**Kick-off: passive waist-assist exoskeleton**

Warehouse and parcel staff lift 10 to 20 kg cartons all shift and tire in the lower back. Our dealers in work-safety gear want an unpowered exoskeleton that helps the wearer rise from a bend. They will fit it at the counter with hex keys and change worn parts themselves. Plan for 200 a year.

**Wearer.** One size for people 160 to 190 cm tall, with hips 350 to 380 mm wide, thighs 380 to 500 mm round above the knee, and back lengths 40 mm either side of the mean.

**Help.** 13.1 Nm at each hip at 120 degrees of flexion, and at least 8 Nm at 80 degrees. A gloved hand must choose full help, lighter help that leaves walking free, or none. No more than 80 N on the upper body or 50 N on each thigh.

**Freedom.** Back: 50 degrees forward, 30 back, 15 to each side, 15 of twist each way. Legs: 120 degrees forward, 10 back, 25 out.

**Strength.** If a leg part catches on a rack, each hip must bear 25 Nm fore and aft and 16 Nm sideways at the ends of its travel. Half a million lifts to 80 degrees before any working part is changed.

**Size and mass.** 2.4 kg. Standing, nothing hard more than 60 mm outside the waist belt at the sides, or 80 mm behind it.

**Surroundings.** -10 to 40 °C, dust and sweat. Padding comes off for washing.

**Must fit.** The 25 and 50 mm webbing that dealers stock; a locker hook 8 mm thick; and a later knee support, which hangs on an 8 mm pin at the foot of each leg part and pulls along the thigh with up to 100 N.

We have a small machine shop, printers and a sewing room. Local suppliers do moulding, casting, sheet metal, tube bending, springs, composites, heat treatment and finishing.

**Design reasoning**

**What the body has to carry**

Two hips at 13.1 Nm make 26.2 Nm. Somewhere this must push on the upper body and on the thighs, and long levers keep the pushes small. A pull at shoulder-blade height, 388 mm above the hip axis, is 26.2 / 0.388 = 68 N. On a back 40 mm shorter it is 75 N. A thigh strap 370 mm below the hip axis takes 13.1 / 0.37 = 35 N, and 40 N with the cuff set 40 mm higher. The pelvis feels the sum, up to 155 N forward, so the belt needs a stiff, padded back.

The harder cases are the snags: 25 Nm fore and aft and 16 Nm sideways at each hip.

**Where to store the lift**

Elastic bands down the back are the light answer. The hip axis lies about 127 mm ahead of the belt's back, so at the 80 mm limit a band has a lever of 207 mm. It then pulls the shoulders down with 26.2 / 0.207 = 127 N, which is over the limit and loads the spine lengthwise. Springs at the hips, with a frame that carries their torque, push square to the body instead.

A round-wire torsion spring at the same stress needs 4.9 mm wire and about 7.7 turns in a 55 mm housing, so it is 38 mm long. A flat spiral takes 17 mm. The spiral hip stands 44 mm outside the belt; the other would stand about 65 mm out and break the 60 mm limit.

The spiral is spring steel, 17 x 2 mm, hardened to 50 HRC. Wound 40 degrees at rest and rising by 0.082 Nm a degree, it gives 3.3 Nm upright, 9.8 Nm at 80 degrees and 13.1 Nm at 120. Without the preload, a spring that reaches 13.1 Nm would give only 3.3 Nm at 30 degrees, against 5.7 Nm now. Bending stress is 6 x 13,100 / (17 x 2²) = 1,160 MPa at the end and 870 MPa at 80 degrees. Ground edges, a straight tail held between a post and the drum's wall, and a rounded inner hook keep the ends from breaking first.

**One knob, three kinds of help**

The spring's arbor carries a steel disc with a stepped notch. A sprung 5.5 mm pin drops into it from above. The knob's finger rests in one of three slots:

- Fully down, the spring winds from the first degree, and a step backward stays free.
- Lifted 3.5 mm, the pin meets the second step after 25 degrees, so shorter strides are free.
- Lifted 7.2 mm, it clears the disc and the leg swings free.

At full help the pin meets the disc about 16 mm from the axis. It takes 13,100 / 16 = 820 N, 6 mm beyond its sleeve: about 310 MPa. A 25 Nm snag makes it 590 MPa, still under half the yield strength of 420 steel at 48 HRC.

**Taking torque round the pelvis**

Behind the hips, the spring's torque becomes twist in the frame. A 1 mm channel of 15 x 20 mm would see about 790 MPa at 13.1 Nm. A closed tube of that size sees 13,100 / (2 x 14 x 19 x 1) = 25 MPa. So each side is a bent 6061 tube, with about 100 MPa across its rear hip-screw holes in a 25 Nm snag. Bonded plugs bear the clamp bolts where thin walls would crush. Spare holes move each hip out in 12 mm steps, for 345, 369 or 393 mm inside the belt's lining.

**A spine that bows and slides**

A rigid bar can't follow a rounded back. Two flat leaves, 25 x 3 mm, can. In steel they would weigh 480 g; pultruded carbon weighs 93 g. At the foot, 26.2 Nm on two leaves gives 26,200 / 75 = 350 MPa. The full stoop bows them further, to an estimated 780 MPa, still to be tested.

The back lengthens as it bends, about 2.1 mm a degree. The harness therefore rides on a slider with 160 mm of travel up and 103 mm down, and a 10 mm ball joint gives 18 degrees of twist each way. A 3 mm 7075 bar takes the pull straight to the shoulder straps, past the soft back plate. Below, the leaves stand on an insert that rocks on a 16 mm trunnion, 20 degrees to each side.

**Legs free sideways, firm fore and aft**

A 12 mm axle of 7075 carries each spring drum on plain polymer bushes, which need no grease and are lighter than ball bearings. The 16 Nm snag bends it to 95 MPa. Under the drum, a fork on a 6 mm pin lets the leg swing 30 degrees out and 10 in. A rubber bumper 15 mm above the pin stops the inward swing with 16 / 0.015 = 1.07 kN, or 5.5 MPa.

The thigh bar is 20 x 12 x 1 mm tube, at 25,000 / 314 = 80 MPa in a fore-and-aft snag. A printed shell slides on it to three heights, 20 mm apart, held by a push button. A milled eye at the bar's foot awaits the knee support.

**Two hundred sets, no moulds**

Volumes are too small to repay moulds or dies, so shapes suit general machines:

- Hip plates, drums, knuckles and the frame block are milled aluminium, with cutter-sized inside corners.
- Axles, arbors, pins and buttons are turned.
- Brackets, loops and the lock disc start as flat laser blanks; the disc's hexagon is broached.
- Thigh shells, the lumbar plate and rod caps are printed in ASA, with self-supporting roofs over the shells' larger lying holes.
- Foam, cloth and webbing are cut flat, then sewn or glued.

One drum serves both hips, and the disc and spring turn over for the left side. Buckles, round bushes, carbon flats, ball stud, inserts and screws are bought. There are no cables or hoses.

**Assembly and mending**

The spring is closed in its drum on the bench. A hook spanner turns the disc to preload it while a dowel is pressed in behind a horn of the drum. The unit slides onto its axle under one cap screw. Hip plates go under the tubes, then the belt is screwed on from inside through openings in its pad. Legs, spine and harness follow. A dealer changes a spring as a complete unit; a broken one stays inside its drum.

**Check against the brief**

- Assist: met at the hip unit at 80 degrees, with 9.8 Nm. At 120 the calculated 13.1 Nm leaves nothing for friction or a thin strip, so the preload has to be set from measured springs. With a very straight back the leaves bow little, and the belt must tilt an estimated 8 degrees before the chest feels a full lift.
- Body forces: 40 N on the thigh, met. The upper body's 75 N stays within 80 only if no spring exceeds 80 x 0.348 / 2 = 13.9 Nm, a tolerance to settle with the spring maker. The leaves' own push in a full stoop is missed by estimate: 780 MPa in the main leaf means 780 x 37.5 = 29,000 Nmm, at most 292 mm from the slider, so 100 N or more. Softer leaves have to be worked out.
- Three settings: full help and none, met. Lighter help isn't shown to leave walking free: a normal stride flexes the hip about 30 degrees, so the disc's second step may have to start later. Use with gloves: to be tested.
- Hip width and thigh girth: met; the strap closes on 360 to 530 mm. Heights of 160 to 190 cm: to be tested; the cuffs move 40 mm along the thigh.
- Back motion: 60 degrees forward, 20 sideways and 18 of twist, met. Backward, the slider has travel for 35 degrees on a mean back, met. On the shortest back 30 degrees take 30 x 2.1 + 40 = 103 mm, which is all the slider has; 95 mm would end at 55 / 2.1 = 26 degrees. Whether some backs draw the slider further is to be tested: more travel would push the yoke's soft foot into the belt. With the slider right down, the foot ends 5 mm above the belt's top edge, but the bindings stand out about 4 mm on each, so the two can touch: the foot has to be cut higher, then tried on a wearer. The leaves also resist leaning back, and their push on the upper body there is to be worked out and tested.
- Leg motion: met, 120 forward, 15 back, 30 out.
- 16 Nm sideways: met by calculation at axle, bar (16,000 / 185 = 87 MPa across its screw holes) and bumper; to be tested as a whole. The outward stop acts only 8.4 mm from the hinge pin, so it pushes with 1.9 kN and the pin reaches about 390 MPa.
- 25 Nm fore and aft: to be tested. The 6 mm hinge pin reaches about 330 MPa, which soft 303 bar would not bear. So it is 420 steel at 48 HRC, like the lock pin.
- Half a million lifts: to be tested. The estimate for the springs is a million ordinary lifts, but only 60,000 strokes right to the end stop. Wear of the bushes and fatigue of the carbon leaves have yet to be worked out.
- Mass: missed, about 2.76 kg against 2.4. The two steel springs alone weigh about 0.3 kg. I see no cheap way to shed 0.36 kg, so we must ask the buyer: would 2.9 kg do, which leaves 0.14 kg for the washable pads' tape and errors in my estimate?
- Sides and back: met, 52 mm at the thigh shell and 62 mm at the rod caps.
- Cold, heat, dust and sweat: to be tested; a thrust washer and the hub cap are the hip's only seals. Sweat rusts blackened steel, so springs, lock discs and screws need a zinc-flake coating or stainless steel.
- Washing: partly missed. Hip and lumbar cushions and cuff pads pull off, and the spine's hood comes off with the upper cap, under one screw; belt, yoke and shoulder pads are sewn in. These must go on hook and loop tape too, which adds a little mass. One binding now holds pad and shell together, so how each is bound by itself has to be worked out.
- Webbing, locker hook and knee pin: met, with 25 and 50 mm straps, a 9 mm loop and an 8 mm eye. The knee support's pull gives 100 / 72 = 1.4 MPa beside the eye, met; whether the belt stays up under two such pulls is to be tested.
- Dealer's tools: met for fitting, partly missed for repairs. Hex keys turn the screws for hip width, belt brackets, spring units and legs. A clip on the hinge pin and round-headed posts in the brackets would need pliers, so a screw closes the pin, a second hex key holds its head, and each bracket has a nut pressed in. But the lock sleeve still takes a 10 mm spanner, the cuff button a screwdriver and the back plate's posts pliers; hexagon sockets for these have to be worked out. The ball stud would take an 8 mm spanner, so a worn slider is changed together with its stud.

Two more weak spots remain. The main leaf ends about 25 mm above the highest point of the shoulder pads, and 65 mm on the shortest back, behind the neck, where a head thrown back in a fall can strike it. So the leaf's end and the upper cap lie under a soft hood, 15 mm thick, that is to be tested with a dummy head. It covers the top 22 mm of the leaf; on the shortest back 65 - 22 = 43 mm below it stay bare, and the test must take them in. With 175 mm of travel up the leaf would stand 15 mm higher still; 160 mm gives the longest back (160 - 40) / 2.1 = 57 degrees forward. And the trunnion's small root radius may see an estimated 360 MPa in the fullest bow, so it goes on the test list.

The model that follows doesn't yet have the softer leaves, the shorter yoke, the rust protection, the tape for the sewn-in pads or the sockets for repairs. I hold back its release until they are in, the open tests are passed and the buyer has answered on the mass; the hood's test comes first, before anyone wears a sample.

design.py (build123d, millimetres) builds the pieces and their assembly, and ends with product, the parts list, where each made piece names the folder of its shop programs. Its other words: bodies: what moves as one, the first standing still; joins: how the copies of a body hold; joints: a tree, each at 0 in the pose drawn; holds_by: the pair that keeps a setting, or hand, or load; stops: copies that meet at the end of a range; springs: their two ends; order: each copy with the way it comes from, and how far; show: about six seconds of the product at work; stands: false if it is held, hung or bolted down; mounted: what a wall, door or bench holds; flexes: a piece that bends as the hinge; bends: pressed aside as the other moves; yearly: how many are made in a year; spec: the ratings, loads, sizes and flows of such a product; turn: leaves its place by turning. Part 1 of 4:

FILE: design.py
"""Passive waist-assist exoskeleton: two spiral hip springs and a spine of two flat carbon rods, on a belt, a shoulder harness and two thigh cuffs."""
import math
from collections import namedtuple
from functools import cache

from build123d import *


# Left and right are the wearer's; left is +x. Sizes of the body count from the middle of the hip axis.
HIP_HEIGHT = 466.1
SIDES = {"left": 1, "right": -1}

# Ranges, degrees and mm
HIP_FLEXION, HIP_EXTENSION = 120, 15
LEG_OUT, LEG_IN, LEG_POSE = 30, 10, 1.5
LUMBAR_FLEXION, LUMBAR_EXTENSION, LUMBAR_SWAY = 60, 35, 20
BALL_TILT, BALL_TWIST = 6, 18
SLIDE_DOWN, SLIDE_UP, SLIDE_RATE = 103, 160, 2.1  # the back draws the slider so many mm a degree; the rest is for a longer or shorter trunk
CUFF_STEP, CUFF_SETTINGS = 20, 3

# Screws: clearance hole, tap drill, pitch, key
CLEAR = {2.5: 2.9, 3: 3.4, 4: 4.5}
CORE = {2.5: 2.05, 3: 2.5, 4: 3.3, 6: 5, 8: 7.2}
PITCH = {2.5: 0.45, 3: 0.5, 4: 0.7, 6: 1, 8: 0.75}
KEY = {2.5: 1.5, 3: 2, 4: 2.5}
LEAD_IN, RELIEF = 0.4, (0.35, 1.1)  # a thread's relief: depth, width

# Soft goods
WEB_T, NARROW, WIDE = 1, 25, 50
CLOTH_T, TAPE_T, TAPE_LIP = 0.5, 0.4, 8
LINING_T = 0.3  # mesh, on every pad toward the wearer
HEM_R, HEM_L = 1.6, 9  # a loose strap's end is turned under and sewn
HITCH_R, WIDE_HITCH_R, HITCH_TUCK = 2.2, 2.8, 35  # a strap's turn round a bar
LEG_GAP, TAIL_GAP = 0.05, 0.7  # between its two legs: sewn, and loose
PAD_BEAD, BELT_BEAD = (3.4, 4.2, 3.4), (3.6, 3.6, 2.2, 4.2, 4.4, 3)

# Belt: half its width, its back, its corners
BELT_X, BELT_BACK, BELT_HIP_FLAT = 183, 127, 36
BELT_FRONT_R, BELT_FRONT_TURN, BELT_TIP = 62, 65, 68
BELT_FOAM, STIFFENER_T = 9, 0.8
STIFFENER = [(0, -29), (392, -25), (392, 0), (305, 23), (80, 43)]
BELT_TOP = [(0, 54), (170, 47), (270, 33), (320, 26), (370, 16)]  # along the belt from the spine, height
BELT_BOTTOM = [(0, -38), (170, -34), (270, -33), (320, -34), (370, -37)]
BELT_TIP_R, BELT_STRAP_Z = 22, -7
BELT_BUCKLE_Y, BELT_BUCKLE_X, KEEPER_AT = -133, 13, 18
TAB_TURNS = (11, 8)  # degrees round the belt's corner that the tab's two legs are sewn; they end short of the widest bracket
BELT_TAIL_FOLDS = {"left": [(31, -170, 2, -17), (28, 170, 2, -28), (51, 16, 60, 9)], "right": [(28, -163, 2.6, -30), (35, 16, 40, -20)]}  # run, angle, radius, skew
BELT_TAIL_END, BELT_HEM = {"left": 19, "right": 35}, {"left": 6, "right": 14}
BRACKET_T, BRACKET_TURN, BRACKET_SCREW, BRACKET_RING_R = 2, 22, (59, -8), 22
BACKING, BACKING_T = (60, 30), 1.5
CUSHION, CUSHION_X = (60, 62, 18), 45  # length, height, corner
HIP_WINDOW_R, HIP_CUSHION_R = 6, 5.7  # how far the pad's window, and the cushion in it, reach beyond the outermost screws
CUSHION_T, CUSHION_TAPE = 8, (36, 25, 2.2)  # the tape stands as high as the hip screws' heads
CUSHION_LOOP, CUSHION_LOOP_AT = (54, 25, 1), 8  # on the hip cushion's back, long enough to meet the tape at every width

# Hip frame, which slopes down to the back behind the hips
FRAME_TILT = 12
TUBE_W, TUBE_H, TUBE_WALL, TUBE_R = 15, 20, 1, 2
TUBE_FRONT, TUBE_BEND_R, TUBE_BACK, TUBE_END_X = 25, 110, 140, 14
TUBE_STRIP = (46, 12, 4)  # it lies in the tube, under the heads of the screws that hold the hip plate
FRAME_BOLTS_X = (44, 56)  # tightened to 3 Nm
FRAME_PLUG, PLUG_PLAY = (48, 8), 0.1  # length and height; the plugs are milled to suit the lot of tube, with this room for epoxy
WIDTH_STEP, WIDTH_DROP, WIDTH_SETTINGS = 12, 1.5, 3  # each hip can be set further out; its holes in the belt fall with the belt
TUBE_PLAY, TUBE_GRIP = 0.5, 0.5  # tube is sold to 0.25: its channels are so much wider, and it stands so far proud of them
BLOCK_W, BLOCK_H, BLOCK_WALL, BLOCK_BOSS = 124, 26, 5, 23
BLOCK_EDGE, BLOCK_WINDOW, BLOCK_WINDOW_X = 0.8, (20, 12), 27
COUNTER_PLATE, COUNTER_X, COUNTER_SCREW_X = (36, 20, 4), 44, 33
LUMBAR, LUMBAR_T, LUMBAR_Z, LUMBAR_SCREWS, LUMBAR_BOSS, LUMBAR_WINDOW = (146, 72), 3, 7, (124, 52), 8, (40, 18)

# Spine
ROD_W, ROD_T, ROD_GAP, ROD_LENGTHS = 25, 3, 0.05, (590, 230)  # the main leaf, and the helper leaf on the wearer's side of it
ROD_RAKE, ROD_BOW_R = 4, 2800  # the seat leans back, so that the upright wearer already bows the leaves: 15 N at the chest, 5.7 Nm
ROD_SLEEVE, ROD_SLEEVE_T, ROD_SLEEVE_GRIP = (64, 220), 0.3, 0.06  # from and to, above the foot; its wall; how much further it would shrink
TRUNNION_D, TRUNNION_PLAY, TRUNNION_ROOT_R = 16, 0.15, 0.5
INSERT_DEEP, INSERT_FOOT, INSERT_LIP, INSERT_KEEL, INSERT_LIP_TOP = 11, 12, 6, 14.3, 31  # thickness at the pivot, foot under it; the lip over the frame block, its lowest face and its top
INSERT_FLAT, INSERT_H, INSERT_FLARE_R = 16, 46, 250  # the seat is flat so far above the pivot, and then falls away
CLAMP_T, CLAMP_SCREWS, CLAMP_THREAD = 6, [(6.5, -2), (-6.5, -2)], (7.2, 8.5)
LUMBAR_PIVOT_Z = 100
SLIDER, SLIDER_ROD_Y = (37, 18, 16), 11.5
LINER, LINER_SLOT, LINER_FLANGE, LINER_PRESS = (31, 8, 4), (27.3, 3.5), (34, 11, 1), 0.08
FELT = (LINER[0] - LINER[1], SLIDER[2] - 2 * LINER[2], 3)
ROD_CAP, ROD_CAP_PLAY, CAP_BUFFER_T = (34, 12, 12), 0.4, 3
HOOD_T, HOOD_EDGE_R, HOOD_KEY_D = 15, 6, 7  # the hole lets the cap's screw and its key through
BALL_D, STUD_NECK, STUD_H, STUD_AF, STUD_COLLAR, STUD_THREAD = 10, 4.8, 11, 8, 2.5, 7
SOCKET_D, SOCKET_HOLE, SOCKET_GAP, SEAT_T, SEAT_MOUTH, SEAT_SLOT = 13.9, 6, 0.3, 4, 7.8, STUD_NECK + 0.2  # the gap lets the two halves follow the ball as they wear
RETAINER_D, RETAINER_BORE, RETAINER_LIP, RETAINER_MOUTH, RETAINER_EDGE = 17, 14, 1.5, 9.5, 0.8  # the mouth passes the stud's collar, but not its ball
RETAINER_FLANGE, SOCKET_SCREW_R = (28, 4.5), 11
WAVE_WASHER, WAVE_ROOM = (6.4, 12, 0.5), 0.8  # DIN 137 M6, drawn flat; it stands 1.6 high when free

# Harness
BACK_Y, PAD_FOAM, PLATE_T = 132, 7, 2
SHOULDER_BAR_T, SHOULDER_BAR_W, SHOULDER_BAR_BOSS = 3, (22, 12), 32  # its width in the middle and at the ends
PLATE_WASHER = (4.3, 12, 1)  # ISO 7093 M4
SHOULDER_SLOPE, CREST, PAD_END = 24, (134, 12, 535), (76, 406)
CHEST, CHEST_YAW, CHEST_PITCH = (118, -104, 427), 14, 24
RIBS, RIBS_YAW, RIBS_PITCH = (125, -122, 383), 34, -7
SHOULDER_RADII = (100, 90, 55)  # back to crest, crest to chest, chest to ribs
PAD_END_HALF, PAD_CREST_HALF, PAD_TIP_R, PAD_TIP_AT = 31, 44, 13, -20
PAD_CHEST_INNER, PAD_CHEST_OUTER = [(-52, -26), (-8, -29), (24, -19)], [(-52, 36), (-8, 24), (16, 23)]  # down the chest from the slider, across
LADDER_AT, LADDER_TURN = (47, 33), 21
TACK, TACKS_AT = (2, 23, 0.4), (-27, -21)  # the seams across the shoulder webbing, above the slider and above the ladder lock
CREST_LOOP, CHEST_LOOP = (30, 4, 72), (-52, 4, 50)  # along and across from the crest and from the slider; length
UNDERARM_FOLDS = [(24, -50, 35, -49), (40, -26, 35, 58), (18, -80, 35, 60)]
UNDERARM_TAIL_FOLDS = {"left": [(22, 33, 40, 44), (27, -48, 40, 19), (40, 41, 18, -55)], "right": [(23, 40, 40, 43), (24, -37, 40, -4), (24, 3, 40, -42)]}
UNDERARM_TAIL = {"left": 214, "right": 268}
UNDERARM_SCREW_X, SCREW_INSET = 82, 20
CHEST_BUCKLE_X, CHEST_TAIL_X, CHEST_TAIL, CHEST_LAP = -18, 90, 92, 28
YOKE_TOP, YOKE_WAIST, YOKE_WING, YOKE_BOTTOM = 428, (62, 290), (102, 186), 162  # the foot's edge stays above the belt's when the slider is right down, but their bindings can touch
PLATE_TOP, PLATE_WAIST, PLATE_BOTTOM, PLATE_LOBE_R = 408, (38, 290), 168, 14
VENT_R, VENT_PITCH, VENT_ROWS = 9, 22, 9
PAD_VENTS, PAD_VENT = [(0, 200), (0, 242), (0, 284), (0, 326)], (64, 22)
HANGER_W, HANGER_Z = 20, (392, 452)

# Hip plate. In the hip unit z runs outward from this plate's inner face, y up
PLATE_X, HIP_PLATE_T, HIP_PLATE_TOP = 185, 15, 29
HIP_PLATE_OUTLINE = [(8, -26), (29.5, -13), (29.5, 13), (22.5, HIP_PLATE_TOP)]
HIP_MOUNT, TUBE_SCREW_X, TUBE_ACCESS = (50, 20), 18, 8.2
MOUNT_THREAD, COVER_THREAD = (8.5, 10.5), (7, 9)  # tapped and drilled depth
POCKET_D, DISC_ROOM_D, POCKET_FLOOR, WASHER_D, WASHER_T, WASHER_SINK = 43, 42.8, 4, 49, 1.5, 0.6
STOP_TOOTH_ARC, STOP_TOOTH_TIP, STOP_TOOTH_ROOT_R = 22, 13, 2.6  # it stands in the pocket and ends the leg's swing
LOCK_Z = 8

# Hip spring unit
AXLE_D, AXLE_TIP_D, AXLE_STEP, AXLE_PLAY, END_PLAY = 12, 10, (16.3, 17.9), 0.04, 0.1
AXLE_FLANGE, AXLE_SINK, AXLE_ROOT_D, AXLE_HOLE, AXLE_ROOT_R, AXLE_SCREW_R = (33, 3), 1, 16, 17, 0.8, 12.5
DISC_R, DISC_HUB_R, DISC_Z, DISC_T = 21, 12, 5, 5
ASSIST_STARTS, NOTCH_SPARE, NOTCH_CLEAR, NOTCH_ROOT_R = (0, 25), 1, 0.3, 0.5  # hip angles at which the two steps of the notch meet the pin
HEX_AF, HEX_KEY, HEX_PLAY = 17, 9, 0.04  # one corner is cut off at HEX_KEY, so that the disc fits in one position only; the play comes off each flat of the arbor
DOWEL_D, DOWEL_SEAT, DOWEL_GAP, DOWEL_R, PRELOAD_DOWEL_L = 4, 3.98, 0.6, 17, 10  # it clears the hub by the gap
ARBOR_BORE, ARBOR_END, JOURNAL_D, BARREL_D, BARREL_Z, ARBOR_SLOT = 10.6, 35.1, 20, 22, 18.2, 2.5
ARBOR_WEB = 1  # left between the slot's round floor and the bore
DRUM_HUB, DRUM_Z, DRUM_FLOOR, DRUM_RIM, DRUM_OUT = 11.2, 16, 18, 36.5, 38
HORN_R, HORN_ARC = 20.8, 32  # two horns on the hub, between which the preload dowel runs
DRUM_HALF, DRUM_CORNER, DRUM_TAPER_Y, DRUM_FOOT_HALF, CAVITY_D = 29.5, 16, -25, 20, 55.2
DRUM_MARKS, DRUM_MARK, DRUM_SEAM = (2, -15), (9, 2.5, 0.6), (-23, 1.5, 0.5)  # on the front and rear faces: heights; length, width, depth; height, width, depth
COVER_T, COVER_PILOT, COVER_SCREWS = 2, 1, [(21.8, 21.8), (25, -23)]
COVER_GROOVE, COVER_PLAY, COVER_EDGE = (41, 20, 1.2), 0.06, 1.5
TAIL_NOTCH, TAIL_PLAY = 5.2, 0.2
ANCHOR_W, ANCHOR_ARC, ANCHOR_BAY = 6, 22, (19, 5.4)  # the post that the spring's tail lies on; the bay in the wall under it: width, and gap to the post
SPRING_T, SPRING_W, SPRING_RISE, SPRING_HALF_TURNS, SPRING_HOOK_R, SPRING_PLAY = 2, 17, 1.7, 9, 3, 0.05
SPRING_TIP_R, SPRING_DROP, SPRING_TAIL, SPRING_CATCH = 7.5, 5.5, 13, 1.5
SPRING_PRELOAD, SPRING_RATE = 40, 0.082  # degrees, and Nm a degree: 3.3 Nm at the start of the assist, 9.8 at 80 degrees and 13.1 on the end stop
CAP_D, CAP_T = 26, 2.6

# Plain bushes: bore, seat, length, flange, its thickness
AXLE_BUSH, DRUM_BUSH, COVER_BUSH = (AXLE_D, 14, 12, 20, 1), (JOURNAL_D, 22, 6, 28, 1), (AXLE_TIP_D, 12, 4, 18, 1)
HINGE_BUSH, PIVOT_BUSH = (6, 8, 10, 12, 1), (TRUNNION_D, 18, 9, 24, 1)

# Assist lock, by distance from the hip axis
LOCK_PIN_D, LOCK_TIP, LOCK_TIP_EDGE, LOCK_NOSE_END, LOCK_LIFT, LOCK_STEM = 5.5, 14.3, 0.3, 33, 8.6, (4.1, 3.5)
KNOB_SETTINGS = (0, 3.5, 7.2)  # the pin's lift for full assist, for late and lighter assist, and for none
SLEEVE_D, SLEEVE_FOOT, SLEEVE_THREAD_END, SLEEVE_BORE_END, SLEEVE_FLANGE, SLEEVE_TOP = 8, 22, 31, 50, (12, 2.5), 60
KNOB_D, KNOB_H, KNOB_FINGER, KNOB_DROP, KNOB_PRESS = 10, 5, 2.5, 8.4, 0.02
SLEEVE_SLOT, SLEEVE_AF, SLEEVE_BODY_D, SLEEVE_LIFT = KNOB_FINGER + 0.2, 10, 9.8, 0.4  # its flange stays clear of the tube
LOCK_SPRING = dict(wire=0.5, outer=5.3, active_coils=11, free_length=22, fitted_length=SLEEVE_BORE_END - LOCK_NOSE_END)

# Abduction hinge and thigh. Here y counts from the hinge pin
PIN_DROP, PIN_D, PIN_HEAD, PIN_THREAD, PIN_WASHER = 52, HINGE_BUSH[0], (9, 1.5), (6, 7), (3.2, 9, 0.8)  # the tapped hole ends within the fork's cheek; washer ISO 7093 M3
KNUCKLE_R, KNUCKLE_GAP, TONGUE_W, FORK_SLOT, KNUCKLE_W = 11, 11.5, 22, 24.2, 38
KNUCKLE_OUT, KNUCKLE_TOP = 13, 9  # the shoulder that ends the swing out, and the seat of the stop block's heels
KNUCKLE_STEP, KNUCKLE_END, SOCKET_W, SOCKET_OUT, FORK_FLOOR = -19, -38, 28, 7, -12
BAR_W, BAR_T, BAR_WALL, BAR_R, BAR_TOP, BAR_END = 20, 12, 1, 1.5, -13, -390
BAR_SCREWS, BAR_PLUG_L = (-18.5, -33), 26  # tightened to 3 Nm
LUG_SCREWS = (-375, -384)
CHANNEL_W, SLOT_R, STOP_SINK_D, STOP_EDGE = BAR_W + TUBE_PLAY, 3.2, 8.2, 0.5
STOP_T, STOP_TOP, STOP_RELIEF, STOP_WAIST, STOP_HEEL = 9, 16, 2.3, (-14, -2), 2  # the top is drawn up to give the bumper a lever
STOP_SCREW_Y, STOP_THREAD = 5.5, (7.5, 9)
STOP_POCKET, STOP_POCKET_Y = (18, 20, 7), -2  # it lightens the block
BUMPER, BUMPER_Y = (30, 6.5, 3), 15
LUG_TOP, LUG_CHEEK, LUG_SINK, LUG_EYE_Y, LUG_EYE_D, LUG_EYE_T = -369, 4.5, 0.8, -404, 8, 6

# Thigh cuff
CUFF_R, SHELL_T, SHELL_BEAD, SLEEVE_WALL, BAR_PLAY, CUFF_FOAM = 78, 2, 2.4, 1.6, 0.35, 5
CUFF_TAPE, CUFF_TAPE_Z = (18, 140, 1), -355  # the pad's hook tape: degrees round, height, thickness
# height, angle of the front edge, angle of the rear edge, crest of the rib above the inner face
SHELL_ROWS = [(-368, 30, 116, 20), (-345, 37, 118, 22), (-300, 38, 120, 26), (-280, 37, 108, 28), (-255, 33, 72, 30), (-225, 27, 42, 28), (-200, 21, 26, 23), (-188, 17, 17, 20)]
RIB_ANGLE, RIB_ROOF = 22, -212
RIB_VENTS, RIB_VENT_AT, RIB_VENT_ANGLE, RIB_VENT_W = [(-250, -266), (-284, -314)], (17.6, 8), 55, 3
RIB_EYE = (12.5, -261), (10.5, -258)  # a small slanted vent ahead of them: its middle and one end, across and high
RIB_BEAD, RIB_BEAD_R = [(-194, 1.1), (-208, 1.15), (-222, 1.1), (-237, 0.8), (-250, 0.45), (-263, 0.1)], 1.3  # height, and station on the rib's line: 0 is its root, 2 its crest
WING_WINDOWS, WING_WINDOW_W, WING_WINDOW_FOOT = [(56, -278), (75, -290), (94, -298)], 18, -348  # angle, top
WING_RIB, WING_RIB_ARC = (10, 3), (8, 112)  # along the foot of the rear wing: depth and thickness, angles
CUFF_PAD_TOP = [(-48, -278), (-36, -242), (-20, -198), (0, -180), (25, -188), (50, -212), (90, -254), (120, -274), (140, -288)]  # angle, height
CUFF_PAD_BOTTOM, CUFF_PAD_END = -364, 10
CUFF_STRAP_Z, CUFF_TAIL_TURN, CUFF_TAIL, HOOK_TAPE_T, LOOP_TAPE_T = -318, 82, 42, 0.8, 1
LOOP_ANGLES, LOOP_SEAT, LOOP_T, LOOP_H, LOOP_BAR, LOOP_BAR_W, LOOP_SLOT, LOOP_SCREWS = (-31, 112), 85, 2, 60, 21, 4.5, 5, 34
LOOP_ROOT, LOOP_WINDOW = 6, (14, 22)
BUTTON_Y, BUTTON_D, BUTTON_T, BUTTON_FACE, BUTTON_TRAVEL, BUTTON_STEM = -358, 12, 4, 26, 3, 4
COLLAR_NOSE, COLLAR_FLANGE, COLLAR_SLOT, BUTTON_THREAD = (6, 2.5), (8.5, 5.5), 1.5, 6
BUTTON_SPRING = dict(wire=0.6, outer=7, active_coils=4, free_length=14, fitted_length=9)

# Sizes that follow from these
TUBE_X, TUBE_Z = PLATE_X + LOCK_Z, HIP_PLATE_TOP + TUBE_H / 2
TUBE_TOP = HIP_PLATE_TOP + TUBE_H
STRIP_TOP = HIP_PLATE_TOP + TUBE_WALL + TUBE_STRIP[2]
BLOCK_CHANNEL, BLOCK_CHANNEL_W = TUBE_W - TUBE_GRIP, TUBE_H + TUBE_PLAY
BLOCK_T = BLOCK_CHANNEL + BLOCK_WALL
TRUNNION_L = BLOCK_T + 2 * PIVOT_BUSH[4] + TRUNNION_PLAY
COVER_IN, COVER_OUT, COVER_END = DRUM_RIM - COVER_PILOT, DRUM_RIM + COVER_T, KNUCKLE_GAP - PIN_DROP + 0.3
AXLE_END = COVER_OUT + COVER_BUSH[4] + END_PLAY
SPRING_Z, SPRING_R = (DRUM_FLOOR + COVER_IN) / 2, (BARREL_D + SPRING_T) / 2 + SPRING_PLAY
TAIL_Y = -SPRING_R - (SPRING_HALF_TURNS - 1) * SPRING_RISE - SPRING_DROP
TAIL_WALL, ANCHOR_Y = TAIL_Y - SPRING_T / 2 - SPRING_PLAY, TAIL_Y + (SPRING_T + ANCHOR_W) / 2
PIN_Z = (DRUM_Z + DRUM_OUT) / 2
FOOT_Y = KNUCKLE_GAP - PIN_DROP
BAR_Z = BAR_T / 2 - KNUCKLE_R - TUBE_GRIP
BAR_OFFSET = CUFF_R + SHELL_T + BAR_PLAY + BAR_T / 2
PLATE_Y = BACK_Y + CLOTH_T + WEB_T
LOW = (Align.CENTER, Align.CENTER, Align.MIN)
HIGH = (Align.CENTER, Align.CENTER, Align.MAX)


# ---------------------------------------------------------------- Cloth, foam and webbing: flat blanks led over round folds
Fold = namedtuple("Fold", "start across angle radius length")
Cut = namedtuple("Cut", "drape blank low high holes windows", defaults=[(), ()])  # a flat blank that lies on a drape between two heights; holes: u, v, diameter; windows: flat faces


def sin(angle):
    return math.sin(math.radians(angle))


def cos(angle):
    return math.cos(math.radians(angle))


def polar(radius, angle):
    return radius * cos(angle), radius * sin(angle)


def facet(point, yaw, pitch):
    """The plane through a point that looks forward, turned outward by yaw and upward by pitch; its x runs downhill."""
    return Plane(point, x_dir=(sin(yaw) * sin(pitch), -cos(yaw) * sin(pitch), -cos(pitch)), z_dir=(sin(yaw) * cos(pitch), -cos(yaw) * cos(pitch), sin(pitch)))


class Drape:
    """The way of a sheet through space. In the flat, u runs along it, v across it and h out of its face."""

    def __init__(self, plane):
        self.flats, self.folds, self.u = [Location(plane)], [], 0

    @staticmethod
    def curled(fold, share):
        """Where the flat beyond a fold lies, once that share of the fold is made."""
        centre = fold.start + Vector(0, 0, math.copysign(fold.radius, fold.angle))
        turn = Location((0, 0, 0), fold.across.cross(Vector(0, 0, 1)), fold.angle * share)
        return Location(centre) * turn * Location(-centre - fold.across * fold.length * share)

    def bend(self, start, across, angle, radius):
        fold = Fold(start, across, angle, radius, math.radians(abs(angle)) * radius)
        self.folds.append(fold)
        self.flats.append(self.flats[-1] * self.curled(fold, 1))
        self.u = (start.dot(across) + fold.length) / across.X
        return self

    def fold(self, run, angle, radius, skew=0):
        """After a straight run, fold up (+) or down (-) about a line that is skewed from square."""
        return self.bend(Vector(self.u + run, 0), Vector(*polar(1, skew)), angle, radius)

    def onto(self, plane, radius):
        """Fold until the sheet lies in that plane."""
        there = Plane(self.flats[-1].inverse() * Location(plane))
        normal = there.z_dir
        across = Vector(normal.X, normal.Y).normalized() * math.copysign(1, normal.X)
        angle = -math.copysign(math.degrees(math.acos(normal.Z)), normal.X)
        corner = normal.dot(there.origin) / normal.dot(across)
        return self.bend(across * (corner - radius * math.tan(math.radians(abs(angle) / 2))), across, angle, radius)

    def hitch(self, bar, radius=HITCH_R, gap=LEG_GAP):
        """Turn back round the bar that lies along y of that place, and come to lie on the leg that led there."""
        there = Plane(self.flats[-1].inverse() * bar)
        across = Vector(there.y_dir.Y, -there.y_dir.X).normalized() * math.copysign(1, there.y_dir.Y)
        slant = (2 * radius * cos(HITCH_TUCK) - WEB_T - gap) / sin(HITCH_TUCK)
        turn = self.bend(Vector(there.origin.X, there.origin.Y), across, 180 + HITCH_TUCK, radius).folds[-1]
        return self.bend(turn.start + across * (turn.length + slant), across, -HITCH_TUCK, radius)

    def hem(self, end):
        """Turn under, so that the strap ends there."""
        return self.hitch(self.frame(end - HEM_R), HEM_R)

    def flat_of(self, place, stretch=-1):
        """Where a place on one of the straight stretches lies in the flat."""
        at = (self.flats[stretch].inverse() * place).position
        return Vector(at.X, at.Y)

    def reversed(self):
        """The same way, walked from its end back to its start."""
        back = Drape(Plane.XY)
        back.flats = [flat * Rot(0, 0, 180) for flat in self.flats[::-1]]
        back.folds = [fold._replace(start=-fold.start - fold.across * fold.length) for fold in self.folds[::-1]]
        return back

    def frame(self, u, v=0, h=0):
        """The place of a point of the flat, with its u, v and h as x, y and z."""
        for flat, fold in zip(self.flats, self.folds):
            share = (Vector(u, v) - fold.start).dot(fold.across) / fold.length
            if share < 1:
                return flat * self.curled(fold, max(share, 0)) * Location((u, v, h))
        return self.flats[-1] * Location((u, v, h))


def beyond(fold, run):
    return Plane(fold.start + fold.across * run, z_dir=fold.across)


def draped(cut):
    """The solid of a blank on its drape: straight stretches are extruded, folds are lofted through their rulings."""
    drape, blank, low, high, holes, windows = cut
    parts, rest = [], blank
    for flat, fold in zip(drape.flats, [*drape.folds, None]):
        straight = rest.split(beyond(fold, 0), Keep.BOTTOM) if fold else rest
        if straight:
            parts.append(Solid.extrude(straight.moved(Location((0, 0, low))), (0, 0, high - low)).moved(flat))
        if not fold or not (rest := rest.split(beyond(fold, 0), Keep.TOP)):
            break
        if not straight and not rest.split(beyond(fold, fold.length), Keep.BOTTOM):
            continue
        along, steps, sections = Vector(-fold.across.Y, fold.across.X) * 2000, max(4, math.ceil(abs(fold.angle) / 9), math.ceil(fold.length / 7)), []
        for k in range(steps + 1):
            middle = beyond(fold, fold.length * k / steps).origin
            a, b = sorted((Vector(end) for end in blank.intersect(Edge.make_line(middle - along, middle + along)).vertices()), key=along.dot)
            corners = [end + Vector(0, 0, h) for end, h in ((a, low), (b, low), (b, high), (a, high))]
            sections.append(Wire.make_polygon(corners).moved(flat * drape.curled(fold, k / steps)))
        parts.append(Solid.make_loft(sections))
        rest = rest.split(beyond(fold, fold.length), Keep.TOP)
    solid = joined(parts)
    for window in windows:
        _, solid = cut_round(solid, cut._replace(blank=window))
    return solid.cut(*(punched(drape, *hole, low - 1, high + 1) for hole in holes)) if holes else solid


def cut_round(sheet, patch):
    """Cuts a draped sheet square to its face, round a patch that may end within a fold. Gives the patch and the rest."""
    def rim(edge, height):
        return Edge.make_spline([patch.drape.frame(at.X, at.Y, height).position for at in edge.positions([k / 12 for k in range(13)])])

    knife = Shell([Face.make_surface_from_curves(rim(edge, patch.low - 1), rim(edge, patch.high + 1)) for edge in patch.blank.edges()])
    return sorted(sheet.split(knife, Keep.ALL), key=lambda part: part.volume)


def punched(drape, u, v, diameter, low, high):
    """A hole that is round in the flat. In the fold of a thick pad it spreads toward the outer face."""
    widths = [(drape.frame(u + 0.5, v, h).position - drape.frame(u - 0.5, v, h).position).length for h in (low, high)]
    if abs(widths[1] - widths[0]) * diameter < 1:
        return Solid.make_cylinder(diameter / 2, high - low, Plane(drape.frame(u, v, low)))
    rims = [Edge.make_spline([(diameter * width / sum(widths) * cos(angle), diameter / 2 * sin(angle)) for angle in range(0, 360, 20)], periodic=True) for width in widths]
    return Solid.make_loft([Wire([rim]).moved(drape.frame(u, v, h)) for rim, h in zip(rims, (low, high))], ruled=True)


def joined(parts):
    """Solids that follow each other face to face, as one."""
    faces = [(face.center(CenterOf.MASS), face) for part in parts for face in part.faces()]
    return Solid(Shell([face for middle, face in faces if sum((middle - other).length < 0.01 for other, _ in faces) == 1]))


def webbing(drape, start, end, width, holes=()):
    """A straight length of webbing, its middle layer on the drape."""
    with BuildSketch() as blank:
        with Locations(((start + end) / 2, 0)):
            Rectangle(end - start, width)
    return Cut(drape, blank.face(), -WEB_T / 2, WEB_T / 2, holes)


def piece_of(cut, mirror_plane=None):
    solid = draped(cut)
    with BuildPart() as piece:
        add(solid)
        if mirror_plane:
            mirror(about=mirror_plane, mode=Mode.REPLACE)
    return piece.part


def binding_of(drape, edges, low, high, bead, mirror_plane=None):
    """Binding tape, folded over the edges of a pad, which run anticlockwise. bead: how far it bulges at even steps of the thickness."""
    under, over = low - TAPE_T, high + TAPE_T
    crown = [(0, over), *((out, over + (under - over) * k / (len(bead) + 1)) for k, out in enumerate(bead, 1)), (0, under)]
    lips = [(0, under), (-TAPE_LIP, under), (-TAPE_LIP, low), (0, low), (0, high), (-TAPE_LIP, high), (-TAPE_LIP, over), (0, over)]
    section = Wire([Edge.make_spline(crown, [(1, 0), (-1, 0)]), *(Edge.make_line(a, b) for a, b in zip(lips, lips[1:]))])
    parts = []
    for edge in edges:
        steps = max(6, math.ceil(edge.length / 11))
        stations = [(edge @ (k / steps), edge % (k / steps)) for k in range(steps + 1)]
        parts.append(Solid.make_loft([section.moved(drape.frame(at.X, at.Y) * Location(Plane((0, 0, 0), x_dir=(way.Y, -way.X, 0), z_dir=-way))) for at, way in stations]))
    with BuildPart() as tape:
        add(joined(parts))
        if mirror_plane:
            mirror(about=mirror_plane, mode=Mode.REPLACE)
    return tape.part


# ---------------------------------------------------------------- Places
WORN = Pos(0, 0, HIP_HEIGHT)
FRAME = Rot(-FRAME_TILT, 0, 0)


def rearward(y, z):
    """On the back: z points away from the wearer and y up."""
    return Location(Plane((0, y, z), x_dir=(-1, 0, 0), z_dir=(0, 1, 0)))


def mirrored(place):
    """The place on the right that answers one on the left, for a piece that is even about its own xz plane."""
    plane = Plane(place)
    origin, x, z = [Vector(-v.X, v.Y, v.Z) for v in (plane.origin, plane.x_dir, plane.z_dir)]
    return Location(Plane(origin, x_dir=x, z_dir=z))


def both(place):
    return [place, mirrored(place)]


def even(points):
    """Points of one half, and those of the other half after them."""
    return [*points, *((-x, y) for x, y in points[::-1] if x)]


def grid(width, height):
    return [(x * width / 2, y * height / 2) for x in (1, -1) for y in (1, -1)]


BLOCK = FRAME * rearward(TUBE_BACK - TUBE_W / 2 + TUBE_GRIP, TUBE_Z)
COUNTER = BLOCK * Pos(0, 0, -TUBE_GRIP - COUNTER_PLATE[2])
LUMBAR_PLATE = rearward(BELT_BACK, LUMBAR_Z)
INSERT = BLOCK * Pos(0, 0, BLOCK_T + PIVOT_BUSH[4])
SEAT_SLOPE = FRAME_TILT - ROD_RAKE
ROD_SEAT = Pos(0, 0, INSERT_DEEP) * Rot(-SEAT_SLOPE, 0, 0)  # on the insert
ROD_PACK = 2 * ROD_T + ROD_GAP
ROD_ROOT = (INSERT * ROD_SEAT * Pos(0, -INSERT_FOOT, ROD_PACK - ROD_T / 2)).position  # the foot of the main leaf
ROD_WAY = Drape(Plane((0, 0, 0), x_dir=(0, sin(ROD_RAKE), cos(ROD_RAKE)), z_dir=(0, cos(ROD_RAKE), -sin(ROD_RAKE)))).fold(INSERT_FOOT + INSERT_FLAT, -ROD_RAKE, ROD_BOW_R)  # from that foot
ROD_BOW = Axis(ROD_WAY.frame(ROD_WAY.u, 0, -ROD_BOW_R).position, (1, 0, 0))
ROD_Y = ROD_ROOT.Y + ROD_WAY.frame(ROD_LENGTHS[0]).position.Y
BALL_Z = PAD_END[1] - SCREW_INSET * cos(SHOULDER_SLOPE)  # in line with the screws of the shoulder straps
BALL = Vector(0, ROD_Y - SLIDER_ROD_Y - STUD_H, BALL_Z)
SHOULDER_BAR = rearward(PLATE_Y + PLATE_T, BALL_Z)
SOCKET_T = BALL.Y - PLATE_Y - PLATE_T - SHOULDER_BAR_T
HIP = {name: Location(Plane((side * PLATE_X, 0, 0), x_dir=(0, side, 0), z_dir=(side, 0, 0))) for name, side in SIDES.items()}
HIP_PLATE = {name: HIP[name] * Rot(0, 0, -side * FRAME_TILT) for name, side in SIDES.items()}
LOCK = {name: HIP_PLATE[name] * Pos(0, 0, LOCK_Z) * Rot(-90, 0, 0) for name in SIDES}
LEG = {name: HIP[name] * Pos(0, -PIN_DROP, PIN_Z) * Rot(-LEG_POSE, 0, 0) for name in SIDES}
CUFF = {name: LEG[name] * Location(Plane((0, 0, BAR_Z - BAR_OFFSET), x_dir=(0, 0, 1), z_dir=(0, 1, 0))) for name in SIDES}
BUTTON = {name: LEG[name] * Pos(0, BUTTON_Y, BAR_Z) * Rot(0, side * 90, 0) for name, side in SIDES.items()}

BACK_FACE = Location(Plane((PAD_END[0], BACK_Y, PAD_END[1]), x_dir=(sin(SHOULDER_SLOPE), 0, cos(SHOULDER_SLOPE)), z_dir=(0, 1, 0)))
CREST_FACE = Location(facet(CREST, 90, 90 - SHOULDER_SLOPE)) * Rot(0, 0, -90)
BREAST = Location(facet((0, 0, 0), 0, CHEST_PITCH))
CHEST_FACE = Pos(CHEST) * BREAST * Rot(-CHEST_YAW, 0, 0)
RIBS_FACE = Location(facet(RIBS, RIBS_YAW, RIBS_PITCH))
CHEST_SLIDER = CHEST_FACE * Pos(0, 0, CLOTH_T)
LADDER = RIBS_FACE * Location((*LADDER_AT, CLOTH_T), LADDER_TURN)


def raised(place, height):
    return Plane(place * Pos(0, 0, height))


# ---------------------------------------------------------------- Buckles and adjusters, bought. Straps run along x and lie on z = 0
Buckle = namedtuple("Buckle", "strap width height socket plug wall hitch")
CHEST_BUCKLE, BELT_BUCKLE = Buckle(NARROW, 31, 8, 36, 21, 1.4, HITCH_R), Buckle(WIDE, 57, 10, 53, 26, 1.8, WIDE_HITCH_R)
RAIL_W, SLIDER_HALF, SLIDER_BAR_Y, HUMP, HUMP_TOP, HUMP_SLOPE = 3, 13.5, -22, 2.4, 3, 30


def bar_pitch(hitch):
    return 2 * hitch + WEB_T + 1.5


def buckle_bars(size):
    """Where the socket's bar and the plug's bar stand."""
    return size.hitch - size.socket, size.plug - 2 * size.hitch - 7


def strap_bar(x, length, hitch, lift=0):
    """The round bar that a strap turns on."""
    return Solid.make_cylinder(hitch - WEB_T / 2 - 0.1, length, Plane((x, -length / 2, lift + WEB_T / 2 + hitch), z_dir=(0, 1, 0)))


def make_buckle_socket(size):
    body, mouth = size.socket - 2 * size.hitch - 1.5, 0.18 * size.socket
    with BuildPart() as socket:
        with BuildSketch():
            with Locations((-size.socket / 2, 0)):
                RectangleRounded(size.socket, size.width, 2.5)
            with Locations(*[(-mouth - 0.42 * (body - mouth), side * size.width * 0.62) for side in (1, -1)]):  # finger bays
                Ellipse(0.44 * (body - mouth), 0.25 * size.width, mode=Mode.SUBTRACT)
        extrude(amount=size.height)
        fillet(socket.faces().sort_by(Axis.Z)[-1].edges(), 1)
        with Locations((0, 0, size.height / 2)):
            Box(2 * (body - 1.5), 0.84 * size.width, size.height - 2 * size.wall, mode=Mode.SUBTRACT)
            with Locations((-mouth - 0.42 * (body - mouth), 0)):
                Box(0.84 * (body - mouth), size.width + 1, size.height - 2 * size.wall, mode=Mode.SUBTRACT)
            with Locations((-body - 10, 0)):
                Box(20, size.strap + 1, size.height, mode=Mode.SUBTRACT)
        add(strap_bar(buckle_bars(size)[0], size.strap + 2, size.hitch))
    return socket.part


def make_buckle_plug(size):
    body, mouth = size.socket - 2 * size.hitch - 1.5, 0.18 * size.socket
    tip, arm, thick, bar = mouth + 0.8 * (body - mouth), 0.42 * size.width - 0.2, 0.09 * size.width, buckle_bars(size)[1]
    with BuildPart() as plug:
        with BuildSketch():
            with Locations((size.plug / 2 + 0.05, 0)):
                RectangleRounded(size.plug - 0.1, size.width, 2.5)
        extrude(amount=size.height)
        fillet(plug.faces().sort_by(Axis.Z)[-1].edges(), 1)
        with Locations((bar - size.hitch - 1.5 + 15, 0)):
            Box(30, size.strap + 1, 3 * size.height, mode=Mode.SUBTRACT)
        add(strap_bar(bar, size.strap + 2, size.hitch))
        with Locations((size.plug - 1.8, 0, 2 * WEB_T + 0.4)):
            Box(3, size.strap + 2, size.height - 2 * WEB_T - 1.4, align=LOW)
        with BuildSketch(Plane.XY.offset(size.wall + 0.2)):
            with BuildLine():  # a prong, with its shoulder behind the socket's mouth
                Polyline((-tip, 0.24 * size.width), (-tip, 0.17 * size.width), (-(mouth + tip) / 2, arm - thick), (1, arm - thick), (1, arm), (-mouth - 0.2, arm), (-mouth - 0.2, size.width / 2))
                Spline((-mouth - 0.2, size.width / 2), (-(mouth + tip) / 2, 0.47 * size.width), (-tip, 0.24 * size.width))
            make_face()
            mirror(about=Plane.XZ)
            with Locations((1 - tip * 0.42, 0)):
                Rectangle(tip * 0.84, 0.12 * size.width)
        extrude(amount=size.height - 2 * size.wall - 0.4)
    return plug.part


def make_ladder_lock(strap, hitch):
    """The sewn strap turns on the bar at x = 0, the one that is pulled on the next."""
    start, end, height = -hitch - 1.5, bar_pitch(hitch) + 2 * hitch + 8, 2 * hitch + WEB_T + 1
    with BuildPart() as lock:
        with BuildSketch():
            with Locations(((start + end) / 2, 0)):
                RectangleRounded(end - start, strap + 1 + 2 * RAIL_W, 2.5)
        extrude(amount=height)
        fillet(lock.faces().sort_by(Axis.Z)[-1].edges(), 1.2)
        with Locations((end - 5 - 20, 0)):
            Box(40, strap + 1, 3 * height, mode=Mode.SUBTRACT)
        Box(4 * end, strap + 1, 2 * WEB_T + TAIL_GAP + 0.1, align=LOW, mode=Mode.SUBTRACT)
        add([strap_bar(x, strap + 2, hitch) for x in (0, bar_pitch(hitch))])
    return lock.part


def make_chest_slider():
    """Three bars grip the shoulder webbing; a fourth at the side takes the chest strap."""
    side_bar = strap_bar(0, NARROW + 2, HITCH_R, TAPE_T).moved(Location((0, SLIDER_BAR_Y, 0), 90))
    with BuildPart() as slider:
        with BuildSketch(Plane.XY.offset(TAPE_T)):
            RectangleRounded(2 * SLIDER_HALF + 4, NARROW + 1 + 2 * RAIL_W, 2.5)
        extrude(amount=6)
        fillet(slider.faces().sort_by(Axis.Z)[-1].edges(), 1.2)
        Box(2 * SLIDER_HALF - 7, NARROW + 1, 20, mode=Mode.SUBTRACT)
        Box(4 * SLIDER_HALF, NARROW + 1, WEB_T + 0.2, align=LOW, mode=Mode.SUBTRACT)
        with Locations((0, 0, 0.1)):
            Box(4, NARROW + 2, HUMP - 0.2, align=LOW)
        with Locations(*[(side * (NARROW / 2 + 1.5), SLIDER_BAR_Y + 3, TAPE_T + 1) for side in (1, -1)]):
            Box(2, 11, 4.5, align=LOW)
        add(side_bar)
    return slider.part


# ---------------------------------------------------------------- Shoulder harness; the left side is drawn, the right is its mirror image
def shoulder_drape(height=0):
    """Up the back, over the crest and down onto the chest."""
    return Drape(raised(BACK_FACE, height)).onto(raised(CREST_FACE, height), SHOULDER_RADII[0] + height).onto(raised(CHEST_FACE, height), SHOULDER_RADII[1] + height)


@cache
def shoulder_outline():
    """The pad's drape, and its edges: down the inside, round the tip and up the outside."""
    drape = shoulder_drape().onto(Plane(RIBS_FACE), SHOULDER_RADII[2])
    tip = [drape.flat_of(LADDER * Pos(PAD_TIP_AT + x, y)) for x, y in ((0, -PAD_TIP_R), (PAD_TIP_R, 0), (0, PAD_TIP_R))]
    way = (tip[1] - (tip[0] + tip[2]) / 2).normalized()
    inner, outer = [[Vector(0, side * PAD_END_HALF), drape.flat_of(CREST_FACE * Pos(0, side * PAD_CREST_HALF), 1), *(drape.flat_of(CHEST_FACE * Pos(point), 2) for point in chest), end]
                    for side, chest, end in ((-1, PAD_CHEST_INNER, tip[0]), (1, PAD_CHEST_OUTER, tip[2]))]
    return drape, [Edge.make_spline(inner, [(1, 0), way], scale=False), Edge.make_three_point_arc(*tip), Edge.make_spline(outer[::-1], [-way, (-1, 0)], scale=False)]


def closed(edges):
    return Face(Wire([*edges, Edge.make_line(edges[-1] @ 1, edges[0] @ 0)]))


def shoulder_pad_cut():
    drape, edges = shoulder_outline()
    return Cut(drape, closed(edges), -PAD_FOAM, 0)


def shoulder_shell_cut():
    return shoulder_pad_cut()._replace(low=0, high=CLOTH_T)


def shoulder_lining_cut():
    return shoulder_pad_cut()._replace(low=-PAD_FOAM - LINING_T, high=-PAD_FOAM)


def make_shoulder_binding(mirror_plane=None):
    return binding_of(*shoulder_outline(), -PAD_FOAM - LINING_T, CLOTH_T, PAD_BEAD, mirror_plane)


def shoulder_webbing_cut():
    """From its screw on the back plate along the pad, over the slider's middle bar and round the ladder lock's bar."""
    level = CLOTH_T + WEB_T / 2
    drape = shoulder_drape(level)
    ramp = HUMP_TOP + HITCH_R * math.tan(math.radians(HUMP_SLOPE / 2))
    for x, slope in ((-ramp, -HUMP_SLOPE), (0, 0), (ramp, HUMP_SLOPE)):
        drape.onto(Plane(CHEST_FACE * Pos(x, 0, level + HUMP) * Rot(0, slope, 0)), HITCH_R)
    drape.onto(raised(CHEST_FACE, level), HITCH_R).onto(raised(RIBS_FACE, level), SHOULDER_RADII[2] + level).hitch(LADDER)
    start, crest = Vector(-2 * SCREW_INSET, 0), drape.flat_of(CREST_FACE, 1)
    above, below = drape.flat_of(CHEST_FACE * Pos(-SLIDER_HALF - 6, 0), 2), drape.flat_of(CHEST_FACE * Pos(SLIDER_HALF + 2, 0), 6)
    lock, out = drape.flat_of(LADDER * Pos(-16, 0), 7), drape.folds[-1].across
    down = (below - above).normalized()
    with BuildSketch() as blank:
        with BuildLine():
            for side in (-1, 1):
                half = [Vector(-way.Y, way.X) * side * NARROW / 2 for way in (Vector(1, 0), down, out)]
                Line(start + half[0], half[0])
                Spline(half[0], crest + half[0], above + half[1], tangents=((1, 0), down))
                Line(above + half[1], below + half[1])
                Spline(below + half[1], lock + half[2], tangents=(down, out))
                Line(lock + half[2], lock + out * 50 + half[2])
            Line(start + half[0], start - half[0])
            Line(lock + out * 50 + half[2], lock + out * 50 - half[2])
        make_face()
    return Cut(drape, blank.face(), -WEB_T / 2, WEB_T / 2, [(-SCREW_INSET, 0, POST_HOLE)])


def cross_loop_cut(length):
    """A keeper that bridges the shoulder webbing and is tacked down at both ends."""
    slope, radius = 20, 4
    slant = (WEB_T - 2 * radius * (1 - cos(slope))) / sin(slope)
    drape = Drape(Plane((0, 0, 1.5 * WEB_T))).fold(NARROW / 2, -slope, radius).fold(slant, slope, radius).reversed()
    return webbing(drape.fold(NARROW / 2, -slope, radius).fold(slant, slope, radius), -length / 2, length / 2, NARROW)


def cross_loop_places():
    drape = shoulder_drape()
    crest = drape.flat_of(CREST_FACE, 1) + CREST_LOOP[:2]
    return [drape.frame(crest.X, crest.Y, CLOTH_T) * Rot(0, 0, 90), CHEST_FACE * Location((*CHEST_LOOP[:2], CLOTH_T), 90)]


def make_bar_tack():
    with BuildPart() as tack:
        with BuildSketch():
            SlotOverall(TACK[1], TACK[0], rotation=90)
        extrude(amount=TACK[2])
    return tack.part


def bar_tack_places():
    left = [CHEST_SLIDER * Pos(TACKS_AT[0], 0, WEB_T), LADDER * Pos(TACKS_AT[1], 0, 2 * WEB_T + LEG_GAP)]
    return [*left, *map(mirrored, left)]

@cache
def underarm_run():
    """The way from the ladder lock round the ribs to the back, and how far along it the screw stands."""
    drape = Drape(raised(LADDER * Pos(bar_pitch(HITCH_R), 0), WEB_T / 2))
    for fold in UNDERARM_FOLDS:
        drape.fold(*fold)
    end = Plane(drape.onto(raised(BACK_FACE, CLOTH_T + WEB_T / 2), UNDERARM_FOLDS[-1][2]).flats[-1])
    return drape, (UNDERARM_SCREW_X - end.origin.X) / end.x_dir.X


def underarm_strap_cut(name):
    run, screw = underarm_run()
    drape = run.reversed().hitch(LADDER * Pos(bar_pitch(HITCH_R), 0), gap=TAIL_GAP)
    tail = drape.u
    for fold in UNDERARM_TAIL_FOLDS[name]:
        drape.fold(*fold)
    return webbing(drape.hem(tail + UNDERARM_TAIL[name]), -screw - SCREW_INSET, drape.u + HEM_L, NARROW, [(-screw, 0, POST_HOLE)])


def plate_screws():
    """x and z of the screws that hold the straps to the back plate, on the left."""
    run, screw = underarm_run()
    return [(at.X, at.Z) for at in ((BACK_FACE * Pos(-SCREW_INSET, 0)).position, run.frame(screw).position)]


def chest_buckle_place():
    """The buckle's mouth, on the line where the two halves of the chest strap meet; its plug lies to the right."""
    corner = (CHEST_SLIDER * Pos(0, -68, TAPE_T)).position
    return Pos(CHEST_BUCKLE_X, corner.Y, corner.Z) * BREAST * Rot(0, 0, -90)


def chest_strap_cut(name):
    """Sewn round the slider's side bar. The left half is sewn to the socket; the right runs through the plug and hangs down."""
    slider_bar, buckle = CHEST_SLIDER * Location((0, SLIDER_BAR_Y, TAPE_T), 90), chest_buckle_place()
    start = Drape(raised(slider_bar, WEB_T / 2)).hitch(slider_bar)
    drape = start.reversed().onto(raised(buckle, WEB_T / 2), 80)
    socket_bar, plug_bar = [buckle * Pos(x, 0) for x in buckle_bars(CHEST_BUCKLE)]
    if name == "left":
        return webbing(drape.hitch(socket_bar), -start.u - CHEST_LAP, drape.u + 26, NARROW)
    drape.hitch(mirrored(plug_bar))
    drape.fold(CHEST_TAIL_X - drape.frame(drape.u).position.X - 2, -176, HITCH_R, -45).fold(22, -CHEST_PITCH - 2, 40)
    return webbing(drape.hem(drape.u + CHEST_TAIL), -start.u - CHEST_LAP, drape.u + HEM_L, NARROW)


def yoke_edges():
    """From the left shoulder pad down and round to the right one, seen from behind."""
    corner = (BACK_FACE * Pos(0, PAD_END_HALF)).position
    half = [(0, YOKE_BOTTOM), (YOKE_WING[0] - 30, YOKE_BOTTOM + 5), YOKE_WING, (YOKE_WING[0] - 20, YOKE_WING[1] + 44), YOKE_WAIST, (corner.X, corner.Z)]
    rise = [(1, 0), polar(1, 90 - SHOULDER_SLOPE)]
    return [Edge.make_spline([(-x, z) for x, z in half[::-1]], [(x, -z) for x, z in rise[::-1]], scale=False), Edge.make_spline(half, rise, scale=False)]


def make_yoke(low, high, holes, vents=()):
    inner, outer = [(at.X, at.Z) for at in ((BACK_FACE * Pos(0, side * PAD_END_HALF)).position for side in (-1, 1))]
    with BuildPart() as yoke:
        with BuildSketch(Plane.XY.offset(low)):
            with BuildLine():
                add(yoke_edges())
                Polyline(outer, inner, (inner[0] - 8, YOKE_TOP - 6), (8 - inner[0], YOKE_TOP - 6), (-inner[0], inner[1]), (-outer[0], outer[1]))
            make_face()
            with Locations(*even(plate_screws())):
                Circle(holes / 2, mode=Mode.SUBTRACT)
            for vent in vents:
                with Locations(vent):
                    SlotOverall(*PAD_VENT, mode=Mode.SUBTRACT)
        extrude(amount=high - low)
    return yoke.part


def make_yoke_pad():
    return make_yoke(-PAD_FOAM, 0, POST_HEAD[0] + 1, PAD_VENTS)


def make_yoke_shell():
    return make_yoke(0, CLOTH_T, POST_HOLE)


def make_yoke_lining():
    return make_yoke(-PAD_FOAM - LINING_T, -PAD_FOAM, POST_HEAD[0] + 1)


def make_yoke_binding():
    return binding_of(Drape(Plane.XY), yoke_edges(), -PAD_FOAM - LINING_T, CLOTH_T, PAD_BEAD)


def hanger_cut():
    start = Plane((0, PLATE_Y - WEB_T / 2, HANGER_Z[0]), x_dir=(0, 0, 1), z_dir=(0, 1, 0))
    drape = Drape(start).hitch(Location(start) * Pos(HANGER_Z[1] - HANGER_Z[0], 0), 5)
    return webbing(drape, 0, drape.u + 22, HANGER_W)


def make_back_plate():
    """It spreads the yoke and holds the underarm straps. The pull of the rods goes past it, through the shoulder bar."""
    upper, lower = plate_screws()
    lobe = PLATE_LOBE_R
    half = [(0, PLATE_BOTTOM), (lower[0] - 20, PLATE_BOTTOM + 1), (lower[0] + lobe, lower[1] - 4), (lower[0] - 2, lower[1] + 24), PLATE_WAIST, (upper[0], upper[1] - 32), (upper[0] + lobe, upper[1] + 2), (upper[0] - 10, PLATE_TOP), (0, PLATE_TOP - 4)]
    rows = [(PLATE_BOTTOM + VENT_PITCH * (k + 1) * cos(30), k) for k in range(VENT_ROWS)]
    vents = [(x, z) for z, k in rows for x in (VENT_PITCH * (i + k % 2 / 2) for i in range(-3, 3)) if abs(x) < min(PLATE_WAIST[0] - 14 + (z - PLATE_WAIST[1]) ** 2 / 260, 60)]
    with BuildPart() as plate:
        with BuildSketch():
            with BuildLine():
                add(Edge.make_spline(half, [(1, 0), (-1, 0)], scale=False))
                mirror(about=Plane.YZ)
            make_face()
            with Locations(*vents):
                RegularPolygon(VENT_R, 6, rotation=30, mode=Mode.SUBTRACT)
            with Locations(*even(plate_screws())):
                Circle(POST_HOLE / 2, mode=Mode.SUBTRACT)
        extrude(amount=PLATE_T)
    return plate.part


def make_shoulder_bar():
    """It carries the ball's pull to the two shoulder straps: 70 MPa and 1 mm of bow under the full assist."""
    reach, (middle, end) = plate_screws()[0][0], SHOULDER_BAR_W
    with BuildPart() as bar:
        with BuildSketch() as outline:
            Polygon(*even([(0, -middle / 2), (reach, -end / 2), (reach, end / 2), (0, middle / 2)]), align=None)
            Circle(SHOULDER_BAR_BOSS / 2)
            fillet(outline.vertices().filter_by(lambda corner: abs(corner.X) < SHOULDER_BAR_BOSS), 10)
            with GridLocations(2 * reach, 0, 2, 1):
                Circle(end / 2)
                Circle(PLATE_WASHER[0] / 2, mode=Mode.SUBTRACT)
        extrude(amount=SHOULDER_BAR_T)
        with Locations(*[Pos(xy) * Rot(180, 0, 0) for xy in SOCKET_SCREWS]):
            CounterSinkHole(CLEAR[3] / 2, 1.12 * 3, counter_sink_angle=90)
    return bar.part


# ---------------------------------------------------------------- Belt. u runs from the spine toward the right, v up, and h = 0 is the outer face
STIFFENER_FACE = -CLOTH_T - STIFFENER_T
LINING_FACE = STIFFENER_FACE - BELT_FOAM - LINING_T
BELT_REAR_R = BELT_BACK - BELT_HIP_FLAT
BELT_HIP_U = BELT_X - BELT_REAR_R + math.pi / 2 * BELT_REAR_R + BELT_HIP_FLAT
BELT_QUARTER_U = BELT_HIP_U + BELT_HIP_FLAT + math.radians(BELT_FRONT_TURN) * BELT_FRONT_R
SOCKET_SCREWS = [polar(SOCKET_SCREW_R, 90 + 120 * k) for k in range(3)]
CLINCH_COLLAR, CLINCH_NUT = (5.4, 1), (7.9, 2)  # nut M4, pressed into the belt bracket: diameter and height of its collar and its body
POST_D, POST_L, POST_HEAD, POST_HOLE = 5.5, 3.5, (10, 1.5), 5.8  # binding post M4. Its barrel is as long as what it holds, so that its screw tightens on steel


@cache
def belt_drape():
    def half(drape):
        return drape.fold(BELT_X - BELT_REAR_R, -90, BELT_REAR_R).fold(2 * BELT_HIP_FLAT, -BELT_FRONT_TURN, BELT_FRONT_R)

    return half(half(Drape(Plane((0, BELT_BACK, 0), x_dir=(1, 0, 0), z_dir=(0, 1, 0)))).reversed())


def belt_edges():
    tip, middle = BELT_QUARTER_U + BELT_TIP - BELT_TIP_R, BELT_BOTTOM[-1][1] + BELT_TIP_R + 3
    bottom, top = [[(-u, v) for u, v in half[:0:-1]] + half for half in ([*BELT_BOTTOM, (tip, middle - BELT_TIP_R)], [*BELT_TOP, (tip, middle + BELT_TIP_R)])]
    return [Edge.make_spline(bottom, [(1, 0)] * 2, parameters=[u for u, _ in bottom], scale=False), Edge.make_three_point_arc(bottom[-1], (tip + BELT_TIP_R, middle), top[-1]),
            Edge.make_spline(top[::-1], [(-1, 0)] * 2, parameters=[u for u, _ in top], scale=False), Edge.make_three_point_arc(top[0], (-tip - BELT_TIP_R, middle), bottom[0])]


def hip_mount():
    """The four screws of a hip plate: forward from the hip axis, and up."""
    return [(x * cos(FRAME_TILT) - y * sin(FRAME_TILT), x * sin(FRAME_TILT) + y * cos(FRAME_TILT)) for x, y in grid(*HIP_MOUNT)]


def at_widths(u, v):
    """Where a screw of the hip stands at each width of the frame."""
    return [(u + k * WIDTH_STEP, v - k * WIDTH_DROP) for k in range(WIDTH_SETTINGS)]


def belt_cut(low, high, lumbar_holes):
    return Cut(belt_drape(), Face(Wire(belt_edges())), low, high, [(u, v + LUMBAR_Z, lumbar_holes) for u, v in grid(*LUMBAR_SCREWS)])


def belt_shell_cut():
    """With a set of holes for each width of the frame."""
    cut, hip = belt_cut(-CLOTH_T, 0, CLEAR[4]), [*((at, CLEAR[4]) for at in hip_mount()), (BRACKET_SCREW, CLEAR[4])]
    return cut._replace(holes=cut.holes + [(side * (BELT_HIP_U + u), v, diameter) for side in (1, -1) for at, diameter in hip for u, v in at_widths(*at)])


def belt_stiffener_cut():
    with BuildSketch() as blank:
        Polygon(*even(STIFFENER), align=None)
        fillet(blank.vertices().filter_by(lambda corner: abs(corner.X) > BELT_HIP_U + BRACKET_SCREW[0]), 8)
    return belt_shell_cut()._replace(blank=blank.face(), low=STIFFENER_FACE, high=-CLOTH_T)


def hip_window(margin):
    """On the right: round the backing plate, its screws and the bracket's screw at all three widths."""
    front_top, _, rear_top, rear_foot = [at_widths(*at) for at in hip_mount()]
    with BuildSketch() as window:
        with Locations((BELT_HIP_U, 0)):
            Polygon(rear_top[0], rear_foot[0], rear_foot[-1], at_widths(*BRACKET_SCREW)[-1], front_top[-1], front_top[0], align=None)
        offset(amount=margin)
    return window.face()


def belt_pad_cut():
    """The hip cushions fill its two windows. With them pulled off, every screw of the hip lies open at every width."""
    window = hip_window(HIP_WINDOW_R)
    return belt_cut(STIFFENER_FACE - BELT_FOAM, STIFFENER_FACE, 12)._replace(windows=[window, window.mirror(Plane.YZ)])


def belt_lining_cut():
    return belt_pad_cut()._replace(low=LINING_FACE, high=LINING_FACE + LINING_T)


def make_belt_binding():
    return binding_of(belt_drape(), belt_edges(), LINING_FACE, 0, BELT_BEAD)


def hip_cushion_cut():
    taped = STIFFENER_FACE - BACKING_T - CUSHION_TAPE[2]
    return Cut(belt_drape(), hip_window(HIP_CUSHION_R), taped - CUSHION_T, taped - CUSHION_LOOP[2])


def hip_cushion_cover_cut():
    foam = hip_cushion_cut()
    return foam._replace(low=foam.low - LINING_T, high=foam.low)


def make_hip_cushion(cut, mirror_plane=None):
    """The right cushion's foam, or its cover. It follows the belt round its front corner."""
    patch, _ = cut_round(draped(cut._replace(blank=Face(Wire(belt_edges())))), cut)
    with BuildPart() as cushion:
        add(patch)
        if mirror_plane:
            mirror(about=mirror_plane, mode=Mode.REPLACE)
    return cushion.part


def make_lumbar_cushion(thickness):
    """Its foam, or its cover."""
    with BuildPart() as cushion:
        with BuildSketch():
            RectangleRounded(*CUSHION)
        extrude(amount=thickness)
    return cushion.part


def make_cushion_tape():
    """Hook tape and loop tape, each stuck to its piece, so that the cushion pulls off for washing. Drawn as one layer"""
    with BuildPart() as strip:
        Box(*CUSHION_TAPE, align=LOW)
    return strip.part
